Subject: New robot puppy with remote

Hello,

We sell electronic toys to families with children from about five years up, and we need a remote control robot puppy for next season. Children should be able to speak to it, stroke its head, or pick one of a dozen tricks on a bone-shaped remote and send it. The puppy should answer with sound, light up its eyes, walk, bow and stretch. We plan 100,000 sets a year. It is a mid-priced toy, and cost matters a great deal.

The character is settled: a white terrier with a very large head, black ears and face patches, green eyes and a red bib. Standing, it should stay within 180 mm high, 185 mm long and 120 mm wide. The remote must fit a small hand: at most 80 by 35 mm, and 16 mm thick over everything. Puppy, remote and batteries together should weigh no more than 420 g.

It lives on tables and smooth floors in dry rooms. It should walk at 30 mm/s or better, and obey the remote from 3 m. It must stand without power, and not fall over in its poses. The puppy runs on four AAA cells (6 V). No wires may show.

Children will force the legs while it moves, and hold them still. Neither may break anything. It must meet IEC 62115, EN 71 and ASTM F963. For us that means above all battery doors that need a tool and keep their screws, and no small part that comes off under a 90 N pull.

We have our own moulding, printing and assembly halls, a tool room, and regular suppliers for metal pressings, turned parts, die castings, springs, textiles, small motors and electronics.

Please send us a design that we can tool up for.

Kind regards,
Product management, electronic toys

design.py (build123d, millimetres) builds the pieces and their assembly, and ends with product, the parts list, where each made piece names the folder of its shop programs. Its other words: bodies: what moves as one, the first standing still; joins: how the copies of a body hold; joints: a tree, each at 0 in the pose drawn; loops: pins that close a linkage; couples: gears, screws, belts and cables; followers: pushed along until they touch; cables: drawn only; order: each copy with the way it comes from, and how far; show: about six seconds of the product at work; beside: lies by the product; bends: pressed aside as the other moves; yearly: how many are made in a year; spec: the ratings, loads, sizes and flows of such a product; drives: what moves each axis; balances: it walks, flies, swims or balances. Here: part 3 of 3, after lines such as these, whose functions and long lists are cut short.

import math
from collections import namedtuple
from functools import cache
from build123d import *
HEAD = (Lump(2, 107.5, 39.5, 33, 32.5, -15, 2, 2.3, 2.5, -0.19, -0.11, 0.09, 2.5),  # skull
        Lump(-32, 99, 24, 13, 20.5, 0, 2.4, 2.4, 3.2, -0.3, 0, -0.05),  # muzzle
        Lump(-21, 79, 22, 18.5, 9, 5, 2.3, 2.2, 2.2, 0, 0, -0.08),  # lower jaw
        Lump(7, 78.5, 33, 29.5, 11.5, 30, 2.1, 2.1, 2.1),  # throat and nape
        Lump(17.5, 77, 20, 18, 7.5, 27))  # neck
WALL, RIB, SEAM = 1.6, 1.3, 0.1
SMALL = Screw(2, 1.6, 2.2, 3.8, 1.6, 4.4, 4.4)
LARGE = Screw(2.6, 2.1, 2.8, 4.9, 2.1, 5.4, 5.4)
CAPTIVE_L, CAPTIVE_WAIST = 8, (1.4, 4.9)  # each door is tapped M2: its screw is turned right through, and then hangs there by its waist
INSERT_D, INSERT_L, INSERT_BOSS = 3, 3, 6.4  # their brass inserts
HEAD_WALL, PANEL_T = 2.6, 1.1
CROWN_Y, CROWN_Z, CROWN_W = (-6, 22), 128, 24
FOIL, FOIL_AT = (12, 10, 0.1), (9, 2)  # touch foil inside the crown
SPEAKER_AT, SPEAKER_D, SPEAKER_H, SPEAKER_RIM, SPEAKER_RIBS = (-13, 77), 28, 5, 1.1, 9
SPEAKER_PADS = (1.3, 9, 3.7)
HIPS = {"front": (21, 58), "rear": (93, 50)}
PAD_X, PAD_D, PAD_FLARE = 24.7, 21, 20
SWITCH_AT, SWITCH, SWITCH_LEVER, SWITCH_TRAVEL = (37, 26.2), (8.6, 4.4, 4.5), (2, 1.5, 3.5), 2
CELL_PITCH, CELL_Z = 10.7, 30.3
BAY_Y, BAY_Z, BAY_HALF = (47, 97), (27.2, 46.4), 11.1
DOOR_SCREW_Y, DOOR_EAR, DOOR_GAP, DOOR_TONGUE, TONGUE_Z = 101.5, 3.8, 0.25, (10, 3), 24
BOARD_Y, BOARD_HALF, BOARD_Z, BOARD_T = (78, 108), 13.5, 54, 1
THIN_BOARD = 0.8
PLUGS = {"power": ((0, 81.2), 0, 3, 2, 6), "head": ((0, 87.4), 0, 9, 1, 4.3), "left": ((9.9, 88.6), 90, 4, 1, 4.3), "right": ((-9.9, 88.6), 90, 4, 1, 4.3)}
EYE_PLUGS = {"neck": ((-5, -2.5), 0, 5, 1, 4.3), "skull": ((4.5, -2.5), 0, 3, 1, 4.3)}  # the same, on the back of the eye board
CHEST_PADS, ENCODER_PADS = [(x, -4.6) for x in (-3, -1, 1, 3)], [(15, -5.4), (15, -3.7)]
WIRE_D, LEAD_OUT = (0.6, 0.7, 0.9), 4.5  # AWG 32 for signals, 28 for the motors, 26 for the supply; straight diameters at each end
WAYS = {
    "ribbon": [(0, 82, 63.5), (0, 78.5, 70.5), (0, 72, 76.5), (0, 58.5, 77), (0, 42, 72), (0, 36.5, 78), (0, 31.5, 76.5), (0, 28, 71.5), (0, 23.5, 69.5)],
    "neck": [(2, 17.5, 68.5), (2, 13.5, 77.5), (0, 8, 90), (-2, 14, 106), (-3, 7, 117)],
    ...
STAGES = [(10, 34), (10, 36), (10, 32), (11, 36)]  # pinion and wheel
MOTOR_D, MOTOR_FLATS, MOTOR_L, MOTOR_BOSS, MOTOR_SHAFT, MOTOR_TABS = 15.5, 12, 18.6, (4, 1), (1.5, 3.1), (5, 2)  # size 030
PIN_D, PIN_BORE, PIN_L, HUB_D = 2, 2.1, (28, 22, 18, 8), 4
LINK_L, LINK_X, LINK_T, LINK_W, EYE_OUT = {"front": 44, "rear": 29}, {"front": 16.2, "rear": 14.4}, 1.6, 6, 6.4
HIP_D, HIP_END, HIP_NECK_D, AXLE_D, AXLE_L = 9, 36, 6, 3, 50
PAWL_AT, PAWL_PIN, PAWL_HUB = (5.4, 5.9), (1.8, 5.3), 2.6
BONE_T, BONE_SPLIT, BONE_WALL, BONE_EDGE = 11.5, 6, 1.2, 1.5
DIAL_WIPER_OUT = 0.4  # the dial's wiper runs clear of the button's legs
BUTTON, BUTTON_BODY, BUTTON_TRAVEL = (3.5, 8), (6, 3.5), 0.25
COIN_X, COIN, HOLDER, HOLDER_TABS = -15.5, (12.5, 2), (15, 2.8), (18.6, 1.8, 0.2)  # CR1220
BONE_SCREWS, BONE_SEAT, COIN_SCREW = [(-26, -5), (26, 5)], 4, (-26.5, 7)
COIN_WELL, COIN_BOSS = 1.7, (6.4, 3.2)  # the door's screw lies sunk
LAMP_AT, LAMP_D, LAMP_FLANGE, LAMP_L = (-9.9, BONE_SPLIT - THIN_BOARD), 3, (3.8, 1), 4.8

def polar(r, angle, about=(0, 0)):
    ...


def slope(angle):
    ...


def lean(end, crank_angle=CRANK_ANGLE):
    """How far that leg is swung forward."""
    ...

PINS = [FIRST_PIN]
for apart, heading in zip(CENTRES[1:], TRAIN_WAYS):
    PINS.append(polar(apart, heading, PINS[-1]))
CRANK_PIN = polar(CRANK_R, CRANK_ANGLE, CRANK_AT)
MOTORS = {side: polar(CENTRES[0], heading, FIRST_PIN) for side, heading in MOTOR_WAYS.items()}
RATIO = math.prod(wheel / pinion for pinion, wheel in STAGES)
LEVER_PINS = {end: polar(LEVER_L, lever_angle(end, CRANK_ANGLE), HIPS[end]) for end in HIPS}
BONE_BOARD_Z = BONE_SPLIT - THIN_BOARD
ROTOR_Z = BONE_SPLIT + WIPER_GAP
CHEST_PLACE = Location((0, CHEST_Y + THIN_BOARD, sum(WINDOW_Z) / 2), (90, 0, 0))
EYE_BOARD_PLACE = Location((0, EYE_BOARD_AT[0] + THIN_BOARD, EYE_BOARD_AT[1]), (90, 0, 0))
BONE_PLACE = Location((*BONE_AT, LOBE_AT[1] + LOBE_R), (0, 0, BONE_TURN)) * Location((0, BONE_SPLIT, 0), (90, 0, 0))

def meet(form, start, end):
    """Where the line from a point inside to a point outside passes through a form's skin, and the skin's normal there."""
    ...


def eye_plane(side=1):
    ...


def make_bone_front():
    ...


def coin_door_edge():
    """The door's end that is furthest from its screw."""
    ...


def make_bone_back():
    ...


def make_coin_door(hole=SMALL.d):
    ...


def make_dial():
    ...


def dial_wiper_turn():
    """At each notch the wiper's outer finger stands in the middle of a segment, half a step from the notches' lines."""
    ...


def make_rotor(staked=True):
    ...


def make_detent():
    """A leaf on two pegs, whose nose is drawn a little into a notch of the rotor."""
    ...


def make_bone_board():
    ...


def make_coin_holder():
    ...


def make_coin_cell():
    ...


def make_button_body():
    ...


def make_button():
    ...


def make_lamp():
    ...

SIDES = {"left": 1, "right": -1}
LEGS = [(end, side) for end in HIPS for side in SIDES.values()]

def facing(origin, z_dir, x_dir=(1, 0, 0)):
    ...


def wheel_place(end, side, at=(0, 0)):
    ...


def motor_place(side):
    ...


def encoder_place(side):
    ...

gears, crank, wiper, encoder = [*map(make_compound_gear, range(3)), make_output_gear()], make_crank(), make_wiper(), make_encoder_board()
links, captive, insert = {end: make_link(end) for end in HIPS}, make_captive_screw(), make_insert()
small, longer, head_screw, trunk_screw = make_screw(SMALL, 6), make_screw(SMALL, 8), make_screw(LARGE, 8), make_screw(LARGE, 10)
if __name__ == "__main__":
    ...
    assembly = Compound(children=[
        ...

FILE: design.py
        BONE_PLACE * make_bone_back(),  # Bone back-1
        BONE_PLACE * make_bone_front(),  # Bone front-1
        *[BONE_PLACE * facing((*at, BONE_SEAT), (0, 0, -1)) * small for at in BONE_SCREWS],  # Bone screw
        BONE_PLACE * Location((0, 0, BONE_BOARD_Z)) * make_bone_board(),  # Bone board-1
        BONE_PLACE * Location((COIN_X, 0, BONE_BOARD_Z - HOLDER[1])) * make_coin_holder(),  # Coin holder-1
        BONE_PLACE * Location((COIN_X, 0, BONE_BOARD_Z - HOLDER[1])) * make_coin_cell(),  # Coin cell-1
        BONE_PLACE * make_coin_door(),  # Coin door-1
        BONE_PLACE * facing((*COIN_SCREW, COIN_WELL), (0, 0, -1)) * captive,  # Coin door screw-1
        BONE_PLACE * facing((*COIN_SCREW, COIN_WELL + CAPTIVE_WAIST[1]), (0, 0, -1)) * insert,  # Door insert-2
        BONE_PLACE * Location((0, 0, BONE_SPLIT)) * make_button_body(),  # Button body-1
        BONE_PLACE * Location((0, 0, BONE_SPLIT)) * make_button(),  # Button-1
        BONE_PLACE * facing((0, *LAMP_AT), (0, -1, 0)) * make_lamp(),  # Infrared lamp-1
        BONE_PLACE * make_rotor(),  # Dial rotor-1
        BONE_PLACE * Location((0, 0, ROTOR_Z), (0, 0, dial_wiper_turn())) * Location((0, DIAL_WIPER_OUT, 0)) * wiper,  # Wiper-3
        BONE_PLACE * make_dial(),  # Dial-1
        BONE_PLACE * make_detent(),  # Detent-1
    ])


# ---------------------------------------------------------------- wiring: an end is a terminal's place and the way that its wire leaves
def spot(place, *point):
    return [round(v, 3) for v in (place * Location(point)).position]


def aim(place, *direction):
    return [round(a - b, 4) for a, b in zip((place * Location(direction)).position, place.position)]


def terminal(place, at, leaving):
    return spot(place, *at), aim(place, *leaving)


def pole(plug, k):
    at, heading, poles, pitch, high = PLUGS[plug]
    return [*polar(pitch * (k - (poles - 1) / 2), heading, at), BOARD_Z + BOARD_T + high], (0, 0, 1)


def eye_pole(plug, k):
    at, heading, poles, pitch, high = EYE_PLUGS[plug]
    return terminal(EYE_BOARD_PLACE, (*polar(pitch * (k - (poles - 1) / 2), heading, at), -high), (0, 0, -1))


def lead(d, colour, start, corners, end, shift=(0, 0, 0)):
    """A wire that leaves each terminal straight and rounds off the corners of its way."""
    ends = [[Vector(*at), Vector(*at) + Vector(*leaving).normalized() * LEAD_OUT * d] for at, leaving in (start, end)]
    points = [*ends[0], *(Vector(*corner) + Vector(*shift) for corner in corners), *ends[1][::-1]]
    knots = [points[0], *((a + b) / 2 for a, b in zip(points[1:-2], points[2:-1])), points[-1]]
    through = [(points[0], points[1] - points[0])]
    for a, corner, b in zip(knots, points[1:-1], knots[1:]):
        through += [((a + b) / 4 + corner / 2, b - a), (b, b - corner)]
    return {"d": d, "finish": f"{colour} plastic", "through": [["frame", [round(v, 2) for v in at], [round(v, 3) for v in along.normalized()]] for at, along in through]}


def wiring():
    signal, motor, supply = WIRE_D
    speaker = [((x, SPEAKER_AT[0] + SPEAKER_PADS[1], SPEAKER_AT[1] + SPEAKER_PADS[2]), (0, 0, 1)) for x in (-SPEAKER_PADS[0], SPEAKER_PADS[0])]
    crown, outward = meet(HEAD, (*FOIL_AT, CROWN_Z), (*FOIL_AT, CROWN_Z + 20))
    foil = tuple(crown - outward * (HEAD_WALL + FOIL[2])), tuple(-outward)
    ends = [*(eye_pole("neck", k) for k in range(5)), *(terminal(CHEST_PLACE, (*at, 0), (0, 0, -1)) for at in CHEST_PADS)]
    ribbon = zip(("blue", "white", "green", "black", "yellow", "red", "black", "orange", "grey"), ends, 5 * ["neck"] + 4 * ["chest"])
    cables = [lead(signal, colour, pole("head", k), WAYS["ribbon"] + WAYS[branch], end, (pole("head", k)[0][0], 0, 0)) for k, (colour, end, branch) in enumerate(ribbon)]
    cables += [lead(signal, colour, eye_pole("skull", k), WAYS["speaker"], speaker[k], (k - 0.5, 0, 0)) for k, colour in enumerate(("blue", "white"))]
    cables += [lead(signal, "yellow", eye_pole("skull", 2), WAYS["touch"], foil)]
    for (hand, side), other in zip(SIDES.items(), ("right", "left")):  # a motor's back lies across the gearbox from its pinion
        for k in (0, 1):
            tab = terminal(motor_place(side), (1, MOTOR_TABS[0] * (2 * k - 1), 0.5 - MOTOR_L - MOTOR_TABS[1]), (-0.4 * k, -1, 0))
            pad = terminal(encoder_place(side), (*ENCODER_PADS[k], THIN_BOARD), (1, 0, 0.6))
            cables += [lead(motor, ("red", "black")[k], pole(other, k), WAYS[f"{hand} motor"], tab, (0, 0.7 * k, 0.7 * k)),
                       lead(signal, ("yellow", "black")[k], pole(hand, k + 2), WAYS[f"{hand} encoder"], pad, (0, 0.6 * k, 0.6 * k))]
    plus, minus = (((x, BAY_Y[1], BAY_Z[1] + RIB + 1.4), (0, 1, 0)) for x in (CELL_PITCH / 2, -CELL_PITCH / 2))
    common, on = (((x, SWITCH_AT[0], SWITCH_AT[1] + SWITCH[2] + 2.2), (0, 1, 0)) for x in (0, SWITCH_TRAVEL))
    cables += [lead(signal, "black", minus, WAYS["ground"], on), lead(signal, "white", common, WAYS["switched"], pole("power", 1))]
    return cables + [lead(supply, "red", plus, WAYS["plus"], pole("power", 0)), lead(supply, "black", minus, WAYS["minus"], pole("power", 2))]


# ---------------------------------------------------------------- product
def made(name, material, finish, **more):
    return {name: {"folder": name.lower().replace(" ", "_"), "material": material, "finish": finish, **more}}


def bought(name, sold_as, **more):
    return {name: {"bought": sold_as, **more}}


def collar_screw(size, length):
    return {"material": "steel", "finish": "zinc steel", "threads": [{"male": True, "d": size.d, "pitch": -0.45 * size.d, "from": [0, 0, 0], "to": [0, 0, -length]}]}


def put(copies, source=None, travel=60, **more):
    step = {"put": [copies] if isinstance(copies, str) else copies, **more}
    return step | {"from": list(source), "travel": travel} if source else step


def group(name, *steps):
    return {"group": name, "steps": list(steps)}


def hip_shaft(end, side):
    return f"{end.capitalize()} hip shaft-1" if side > 0 else f"Right {end} hip shaft-1"


def copies(name, *numbers):
    return [f"{name}-{n}" for n in numbers]


WHITE, BLACK, RED, NATURAL = "#f4f4f6 plastic", "#18181a plastic", "#d3161c plastic", "#ece9dd plastic"
ACETAL = "acetal (POM)"
MOTOR_RPM, STALL_MNM, EFFICIENCY = 12500, 2.5, 0.9 ** len(STAGES)
MOTOR = f"brushed DC motor 030 with knurled shaft, 6 V, {MOTOR_RPM} rpm, {STALL_MNM} mNm and 0.8 A at stall"
PEAK = STALL_MNM / 1000 * RATIO * EFFICIENCY  # N m at the crank; 30% of it may be asked for long
SLIDE_SWITCH = "slide switch SPDT, 8.6 x 4.4, 2 mm travel, 12 V 0.1 A"
PUSH_SWITCH = "tactile switch 6 x 6 x 8, through-hole, 1.6 N"
CONTACT = {"material": "spring steel", "finish": "nickel", "grams": 0.4, "flexible": True}
pieces = {}
for name in ("Left trunk half", "Right trunk half", "Left head half", "Right head half", "Crown cap", "Chin", "Battery box", "Battery door", "Front leg outer half",
             "Front leg inner half", "Rear leg outer half", "Rear leg inner half", "Bone back", "Bone front", "Coin door", "Dial", "Dial rotor"):
    pieces |= made(name, "ABS", WHITE)
for name in ("Left face panel", "Right face panel", "Nose", "Pupil", "Paw cheek", "Neck tube", "Left gearbox half", "Right gearbox half"):
    pieces |= made(name, "ABS", BLACK)
for name in ("Left ear", "Right ear", "Tail", "Tyre"):
    pieces |= made(name, "TPE", "black rubber")
for name in ("Motor pinion", "Second gear", "Output gear", "Crank"):
    pieces |= made(name, ACETAL, NATURAL, **({"set": True} if name == "Crank" else {}))
for name in ("First gear", "Third gear", "Front link", "Rear link"):
    pieces |= made(name, "PA6", NATURAL)
for name in ("Front hip shaft", "Rear hip shaft", "Right front hip shaft", "Right rear hip shaft", "Wheel", "Pawl"):
    pieces |= made(name, ACETAL, "#2a2a2c plastic")
for name in ("Main board", "Chest board", "Eye board", "Encoder board", "Bone board"):
    pieces |= made(name, "FR4", "green plastic")
for name in ("Board screw", "Gearbox screw", "Encoder screw", "Crank screw", "Leg screw", "Bone screw"):
    pieces |= bought(name, "TAPPING 2x6")
for name in ("Crank pin screw", "Lever screw", "Eye screw"):
    pieces |= bought(name, "collar-head screw for plastics 2 x 4", **collar_screw(SMALL, 4))
for name in ("Door screw", "Coin door screw"):
    pieces |= bought(name, f"captive pan-head screw M2 x {CAPTIVE_L} with waisted shank", material="steel", finish="zinc steel",
                     threads=[{"male": True, "d": SMALL.d, "pitch": 0.4, "from": [0, 0, -CAPTIVE_WAIST[1]], "to": [0, 0, -CAPTIVE_L]}])
for name, length in zip(("First pin", "Second pin", "Third pin", "Output pin"), PIN_L):
    pieces |= bought(name, f"ISO2338 {PIN_D}x{length}")
pieces |= {
    **made("Left bib half", "ABS", RED), **made("Right bib half", "ABS", RED), **made("Chest window", "PC", "#6e0f1c plastic"), **made("Eye lens", "PC", "#2fe58f plastic"),
    **made("Dial rotor", "ABS", WHITE, set=True), **made("Detent", ACETAL, NATURAL, flexible=True), **made("Wiper", "phosphor bronze", "phosphor bronze", flexible=True),
    **made("Clutch spring", "spring steel", "steel"), **made("Clutch ring", "PA6", BLACK),
    **bought("Muzzle screw", "TAPPING 2x8"), **bought("Head screw", "TAPPING 2.6x8"), **bought("Trunk screw", "TAPPING 2.6x10"),
    **bought("Hub screw", "TAPPING 2x8"), **bought("Door insert", f"INSERT M2x{INSERT_L}"),
    **bought("Hip screw", "collar-head screw for plastics 2.6 x 8", **collar_screw(LARGE, 8)),
    **bought("Rear axle", f"ISO2338 {AXLE_D}x{AXLE_L}"), **bought("Wheel axle", "ISO2338 1.5x10"), **bought("Cell", "CELL AAA", grams=11.5),
    **bought("Bridge contact", "battery contact plate 19 x 8, spring and button", **CONTACT), **bought("Plus contact", "battery contact plate 8 x 9, button and solder tab", **CONTACT),
    **bought("Minus contact", "battery contact plate 8 x 9, spring and solder tab", **CONTACT),
    **bought("Motor", MOTOR, material="steel", finish="zinc steel", grams=11), **bought("Motor shaft", MOTOR, material="steel", finish="steel", grams=0.1),
    **bought("Switch body", SLIDE_SWITCH, material="steel", finish="nickel", grams=0.4), **bought("Switch lever", SLIDE_SWITCH, material="PA6", finish=BLACK, grams=0.1),
    **bought("Speaker", "mylar loudspeaker 28 mm, 8 ohm, 0.5 W", material="steel", finish="zinc steel", grams=5.5),
    **bought("Microphone", "surface-mount electret microphone 6 mm, -42 dB", material="aluminium", finish=BLACK, grams=0.2),
    **bought("Infrared receiver", "infrared receiver module IRM-H638T, 38 kHz, 3.3 V, surface mount, 5 x 4 x 4", material="epoxy", finish=BLACK, grams=0.1),
    **bought("Touch foil", "self-adhesive copper foil 12 x 10", material="copper", finish="copper", grams=0.1),
    **bought("Coin holder", "coin cell holder for CR1220, surface mount", material="PA6", finish=BLACK, grams=0.4),
    **bought("Coin cell", "lithium coin cell CR1220, 3 V, 0.038 Ah", material="stainless steel", finish="stainless steel", grams=0.8),
    **bought("Button body", PUSH_SWITCH, material="PA6", finish=BLACK, grams=0.2), **bought("Button", PUSH_SWITCH, material="PA6", finish="#3a2c24 plastic", grams=0.05),
    **bought("Infrared lamp", "infrared LED 3 mm, 940 nm, 20 mA, 0.03 W", material="epoxy", finish="clear", grams=0.1)}

X, LEFT, RIGHT, UP, DOWN = [1, 0, 0], (1, 0, 0), (-1, 0, 0), (0, 0, 1), (0, 0, -1)
FACE, BACK = aim(BONE_PLACE, 0, 0, 1), aim(BONE_PLACE, 0, 0, -1)
GEARS = ["Motor pinion", "First gear", "Second gear", "Third gear", "Output gear"]
bodies = {"frame": [], "switch": ["Switch lever-1"], "dial": ["Dial-1", "Dial rotor-1", "Wiper-3"], "button": ["Button-1"]}
joints = [{"name": "power", "type": "slide", "on": "frame", "moves": "switch", "at": [0, *SWITCH_AT], "axis": X, "range": [-SWITCH_TRAVEL, 0]},
          {"name": "dial", "type": "hinge", "on": "frame", "moves": "dial", "at": spot(BONE_PLACE, 0, 0, BONE_T), "axis": FACE, "holds_by": ["Detent-1", "Dial rotor-1"]},
          {"name": "button", "type": "slide", "on": "frame", "moves": "button", "at": spot(BONE_PLACE, 0, 0, BONE_T), "axis": BACK, "range": [0, BUTTON_TRAVEL]}]
joins = [[f"{hand} {piece}-1", f"{hand} {shell}-1", "glue"] for hand in ("Left", "Right") for piece, shell in (("face panel", "head half"), ("bib half", "trunk half"))]

joins += [["Crown cap-1", "Left head half-1", "glue"], ["Touch foil-1", "Left head half-1", "glue"], ["Chest window-1", "Left trunk half-1", "glue"],
          ["Left ear-1", "Left face panel-1", "snap"], ["Right ear-1", "Right face panel-1", "snap"],
          ["Door insert-1", "Battery box-1", "press"], ["Door insert-2", "Bone back-1", "press"],
          ["Left ear-1", "Left face panel-1", "glue"], ["Right ear-1", "Right face panel-1", "glue"],  # the barbs alone wouldn't bear a pull of 90 N
          ["Eye lens-1", "Left face panel-1", "glue"], ["Eye lens-2", "Right face panel-1", "glue"],
          ["Microphone-1", "Chest board-1", "solder"], ["Infrared receiver-1", "Chest board-1", "solder"], ["Coin holder-1", "Bone board-1", "solder"],
          ["Button body-1", "Bone board-1", "solder"], ["Infrared lamp-1", "Bone board-1", "solder"], ["Dial-1", "Dial rotor-1", "glue"], ["Wiper-3", "Dial rotor-1", "stake"],
          ["Detent-1", "Bone front-1", "press"], ["Tail-1", "Left trunk half-1", "clamp"], ["Tail-1", "Right trunk half-1", "clamp"]]
# The plates' edges have barbs, and their springs are coils of wire; both are drawn plain
joins += [[contact, "Battery box-1", "press"] for contact in ("Plus contact-1", "Minus contact-1", *copies("Bridge contact", 1, 2, 3))]
loops, couples, followers, drives = [], [], [], []
for n, (hand, side) in enumerate(SIDES.items(), 1):
    train = [f"{hand} {part}" for part in ("motor", "first gear", "second gear", "third gear", "crank")]
    bodies |= {body: [f"{gear}-{n}"] for body, gear in zip(train, GEARS)}
    bodies[train[0]] += [f"Motor shaft-{n}"]
    bodies[train[4]] += [f"{part}-{n}" for part in ("Crank", "Wiper", "Crank screw", "Crank pin screw")]
    joints += [{"name": body, "type": "hinge", "on": "frame", "moves": body, "at": [side * 8, *at], "axis": X} for body, at in zip(train, [MOTORS[side], *PINS])]
    couples += [{"follows": train[k], "drive": train[k + 1], "ratio": -wheel / pinion, "between": [f"{GEARS[k]}-{n}", f"{GEARS[k + 1]}-{n}"]} for k, (pinion, wheel) in reversed(list(enumerate(STAGES)))]
    joins += [[f"Motor pinion-{n}", f"Motor shaft-{n}", "press"], [f"Wiper-{n}", f"Crank-{n}", "stake"]]
    drives += [{"joint": train[4], "by": [f"Motor-{n}", f"Motor shaft-{n}"], "rated": round(0.3 * PEAK, 3), "peak": round(PEAK, 2), "speed": round(6 * MOTOR_RPM / RATIO)}]
for n, (end, side) in enumerate(LEGS, 1):
    hand, k, kind = *(("left", 1) if side > 0 else ("right", 2)), end.capitalize()
    leg, link, paw = f"{end} {hand} leg", f"{end} {hand} link", wheel_place(end, side)
    swings = [lean(end) - lean(end, angle) for angle in range(360)]
    # A forced leg lifts off its shaft's teeth at about 0.15 N m (0.12 greased, 0.19 dry), and swings loosely until it drops back into its one seat;
    bodies |= {link: [f"{kind} link-{k}"], f"{end} {hand} wheel": [f"Wheel-{n}", f"Tyre-{n}"], f"{end} {hand} pawl": [f"Pawl-{n}"],
               leg: [hip_shaft(end, side), f"{kind} leg inner half-{k}", f"{kind} leg outer half-{k}", *copies("Leg screw", 2 * n - 1, 2 * n), *copies("Paw cheek", 2 * n - 1, 2 * n),
                     *(f"{part}-{n}" for part in ("Lever screw", "Clutch ring", "Clutch spring", "Hip screw", "Hub screw", "Wheel axle"))]}
    joints += [{"name": f"{end} {hand} hip", "type": "hinge", "on": "frame", "moves": leg, "at": [side * PAD_X, *HIPS[end]], "axis": X, "range": [math.floor(min(swings)), math.ceil(max(swings))]},
               {"name": link, "type": "hinge", "on": f"{hand} crank", "moves": link, "at": [side * LINK_X[end], *CRANK_PIN], "axis": X},
               {"name": f"{end} {hand} wheel", "type": "hinge", "on": leg, "moves": f"{end} {hand} wheel", "at": spot(paw, 0, 0, 0), "axis": X},
               {"name": f"{end} {hand} pawl", "type": "hinge", "on": leg, "moves": f"{end} {hand} pawl", "at": spot(paw, *PAWL_AT, 0), "axis": X, "range": [-10, 1]}]
    loops += [{"between": [link, leg], "at": [side * LINK_X[end], *LEVER_PINS[end]], "axis": X}]
    followers += [{"joint": f"{end} {hand} pawl", "between": [f"Pawl-{n}", f"Wheel-{n}"], "toward": 1}]
    joins += [[f"Tyre-{n}", f"Wheel-{n}", "press"]]


def linkage(end, k, side):
    """A link is screwed to its hip's lever before both go onto the crank pin."""
    inward, kind, name = (-side, 0, 0), end.capitalize(), f"{end} linkage {k}"
    return [group(name, put(hip_shaft(end, side)), put(f"{kind} link-{k}", inward, 10), put(f"Lever screw-{LEGS.index((end, side)) + 1}", inward, 10)), put(f"@{name}", (side, 0, 0), 30)]


def crank_steps(k, side):
    out = (side, 0, 0)
    return [put(f"Encoder board-{k}", out, 20), put(f"Encoder screw-{k}", out, 20), group(f"crank {k}", put(f"Wiper-{k}"), put(f"Crank-{k}", out, 10)),
            put(f"@crank {k}", out, 20), put(f"Crank screw-{k}", out, 20)]


def face_steps(k, side):
    """Eye and ear are fitted while the panel's back is open. Nothing on a panel is wired."""
    out, back, hand = aim(eye_plane(side).location, 0, 0, 1), aim(eye_plane(side).location, 0, 0, -1), "Left" if side > 0 else "Right"
    eye = group(f"eye {k}", put(f"Eye lens-{k}"), put(f"Pupil-{k}", out, 15), put(f"Eye screw-{k}", back, 10))
    return [group(f"face {k}", put(f"{hand} face panel-1"), eye, put(f"@eye {k}", back, 12), put(f"{hand} ear-1", (side, 0, 0), 40)), put(f"@face {k}", (side, 0, 0), 50)]


def leg_steps(n, end, side):
    """The clutch is built on its shaft. The leg is closed on the bench, pushed onto the clutch ring, and screwed to it from outside."""
    out, inward, k, kind = (side, 0, 0), (-side, 0, 0), 1 if side > 0 else 2, end.capitalize()
    return [put(f"Clutch ring-{n}", out, 20), put(f"Clutch spring-{n}", out, 20), put(f"Hip screw-{n}", out, 20),
            group(f"wheel {n}", put(f"Wheel-{n}"), put(f"Tyre-{n}", RIGHT, 10)),
            group(f"paw {n}", put(f"Paw cheek-{2 * n - 1}"), put(f"Wheel axle-{n}", out, 15), *[put(f"@wheel {n}", out, 15), put(f"Pawl-{n}", out, 15)][::side],
                  put(f"Paw cheek-{2 * n}", out, 15)),
            group(f"leg {n}", put(f"{kind} leg outer half-{k}"), put(f"@paw {n}", inward, 30), put(f"{kind} leg inner half-{k}", inward, 30),
                  put(copies("Leg screw", 2 * n - 1, 2 * n), inward, 25)),
            put(f"@leg {n}", out, 30), put(f"Hub screw-{n}", out, 20)]


# Pins, gears, cranks, hip shafts and clutches are greased as they go in. All leads are soldered on the bench. The main board takes its four plugs there too,
# before it goes into the trunk together with the gearbox. The ribbon's five-pole plug passes through the neck tube, and goes into the eye board
# while the right head half is off. Greasing and wiring have no steps of their own
order = [
    put("Left trunk half-1"),
    *[group(f"motor {k}", put([f"Motor-{k}", f"Motor shaft-{k}"]), put(f"Motor pinion-{k}", (side, 0, 0), 10)) for k, side in enumerate(MOTORS, 1)],
    group("gearbox", put("Left gearbox half-1"), put(["First pin-1", "Second pin-1", "Third pin-1"], RIGHT, 40), *[put(f"{gear}-1", RIGHT, 40) for gear in GEARS[1:]],
          put("Output pin-1", RIGHT), put("@motor 1", RIGHT), put("@motor 2", RIGHT), *[put(f"{gear}-2", RIGHT, 40) for gear in GEARS[:0:-1]],
          put("Right gearbox half-1", RIGHT, 40), put(copies("Gearbox screw", 1, 2), RIGHT, 30), *crank_steps(1, 1), *crank_steps(2, -1),
          *linkage("rear", 1, 1), *linkage("front", 1, 1), put("Crank pin screw-1", LEFT, 20)),
    group("battery box", put("Battery box-1"), put("Door insert-1", DOWN, 15), put(["Plus contact-1", "Minus contact-1"], DOWN, 30), put(copies("Bridge contact", 1, 2, 3), DOWN, 30), put("Main board-1", UP, 20),
          put(copies("Board screw", 1, 2), UP, 20)),
    group("chassis", put("@gearbox"), put("@battery box", (0, 1, 0), 60)), put("@chassis", RIGHT, 70), put("Rear axle-1", RIGHT, 60), *linkage("rear", 2, -1), *linkage("front", 2, -1), put("Crank pin screw-2", RIGHT, 20),
    group("chest board", put("Chest board-1"), put(["Microphone-1", "Infrared receiver-1"], (0, -1, 0), 10)), put("@chest board", RIGHT, 50),
    put(["Switch body-1", "Switch lever-1"], RIGHT, 40), put("Tail-1", RIGHT, 40), put("Neck tube-1", RIGHT, 40),
    put("Right trunk half-1", RIGHT, 50), put(copies("Trunk screw", 1, 2, 3, 4), RIGHT, 40),
    put("Chest window-1", (0, -1, 0), 20), put("Left bib half-1", LEFT, 40), put("Right bib half-1", RIGHT, 40),
    group("head", put("Left head half-1"), put("Touch foil-1", RIGHT, 30), put(["Nose-1", "Chin-1"], RIGHT, 40), put(copies("Muzzle screw", 1, 2), RIGHT, 30), put("Speaker-1", RIGHT, 40),
          put("Eye board-1", RIGHT, 50)),
    put("@head", LEFT, 50), put("Right head half-1", RIGHT, 50), put(copies("Head screw", 1, 2, 3), RIGHT, 50),
    put("Crown cap-1", UP, 20), *face_steps(1, 1), *face_steps(2, -1),
    *[step for n, leg in enumerate(LEGS, 1) for step in leg_steps(n, *leg)],
    *[put(f"Cell-{n}", DOWN, 30) for n in (1, 2, 3, 4)],
    put("Battery door-1", path=[[0, 4, -0.5], [0, 0, -20]], turn={"at": [0, BAY_Y[0], TONGUE_Z], "axis": X, "angle": -12}), put("Door screw-1", DOWN, 20),
    group("bone board", put("Bone board-1"), put(["Button body-1", "Button-1"], FACE, 10), put("Coin holder-1", BACK, 10), put("Infrared lamp-1", FACE, 10)),
    group("rotor", put("Wiper-3"), put("Dial rotor-1", FACE, 4)),
    group("bone back", put("Bone back-1"), put("Door insert-2", BACK, 15)),
    group("bone", put("Bone front-1"), put("@rotor", BACK, 15), put("Dial-1", FACE, 10), put("Detent-1", BACK, 15), put("@bone board", BACK, 20), put("@bone back", BACK, 20),
          put(copies("Bone screw", 1, 2), BACK, 15), put("Coin cell-1", BACK, 10),
          put("Coin door-1", path=[aim(BONE_PLACE, -5, 0, -5 * slope(12)), aim(BONE_PLACE, 0, 0, -10)],
              turn={"at": spot(BONE_PLACE, coin_door_edge(), 0, BONE_WALL), "axis": aim(BONE_PLACE, 0, 1, 0), "angle": -12}),
          put("Coin door screw-1", BACK, 15)),
    put("@bone", UP, 40)]


def stride(k):
    """One side's legs swing forward on rolling wheels, while the other's push back on locked ones."""
    ahead, behind = list(SIDES)[::1 if k % 2 else -1]
    return {"move": {f"{ahead} crank": 20, f"{behind} crank": -50, **{f"{end} {ahead} wheel": 360 * ((k + 1) // 2) for end in HIPS}}, "seconds": 0.5}


show = [{"move": {"dial": 90}, "seconds": 0.6}, {"move": {"button": BUTTON_TRAVEL}, "seconds": 0.15}, {"move": {"button": 0}, "seconds": 0.15}, {"light": True, "seconds": 0.2},
        *map(stride, (1, 2, 3, 4)), *({"move": {f"{hand} crank": angle for hand in SIDES}, "seconds": 1} for angle in (90, 220, 360))]

product = {
    "name": "Robot puppy with bone remote", "yearly": 100000, "pieces": pieces, "bodies": bodies, "joins": joins, "joints": joints, "loops": loops, "couples": couples,
    "followers": followers, "drives": drives, "bends": [["Detent-1", "Dial rotor-1"]], "order": order,
    "balances": True,
    "beside": ["Bone back-1"],
    # Rails. VM, 6 V and 2 A at most: four AAA cells, a 1.5 A self-resetting fuse, and two MOSFETs back to back that switch the rail and block reversed cells.
    # The belly switch only grounds their gates, through the white lead to the middle pole of the cells' plug.
    # 3.3 V and 60 mA: a regulator on VM.
    # Each motor (0.8 A at stall) has a DRV8837 bridge on VM, which has its own dead time and shorts it at rest. The controller stops a motor whose encoder
    # stands still for a second; a 0.3 A self-resetting fuse in its lead backs that up. Each encoder has an analogue input; a four-pole plug at each side takes one of each.
    # The nine-core ribbon carries the speaker (transistor on VM), the eyes (MOSFET on 3.3 V), the touch foil, and supply and signals of the chest board.
    # Its five cores for the head end in a plug on the eye board, where a three-pole plug takes speaker and foil.
    # The bone has 3 V and 20 mA from its coin cell, through its button. The belly switch stops everything; there are no brakes or fans.
    "cables": wiring(),  # the wires end on the main board's keyed sockets, without their crimped plugs
    "show": show,
    "spec": {"grams": 370, "volts": 6}}
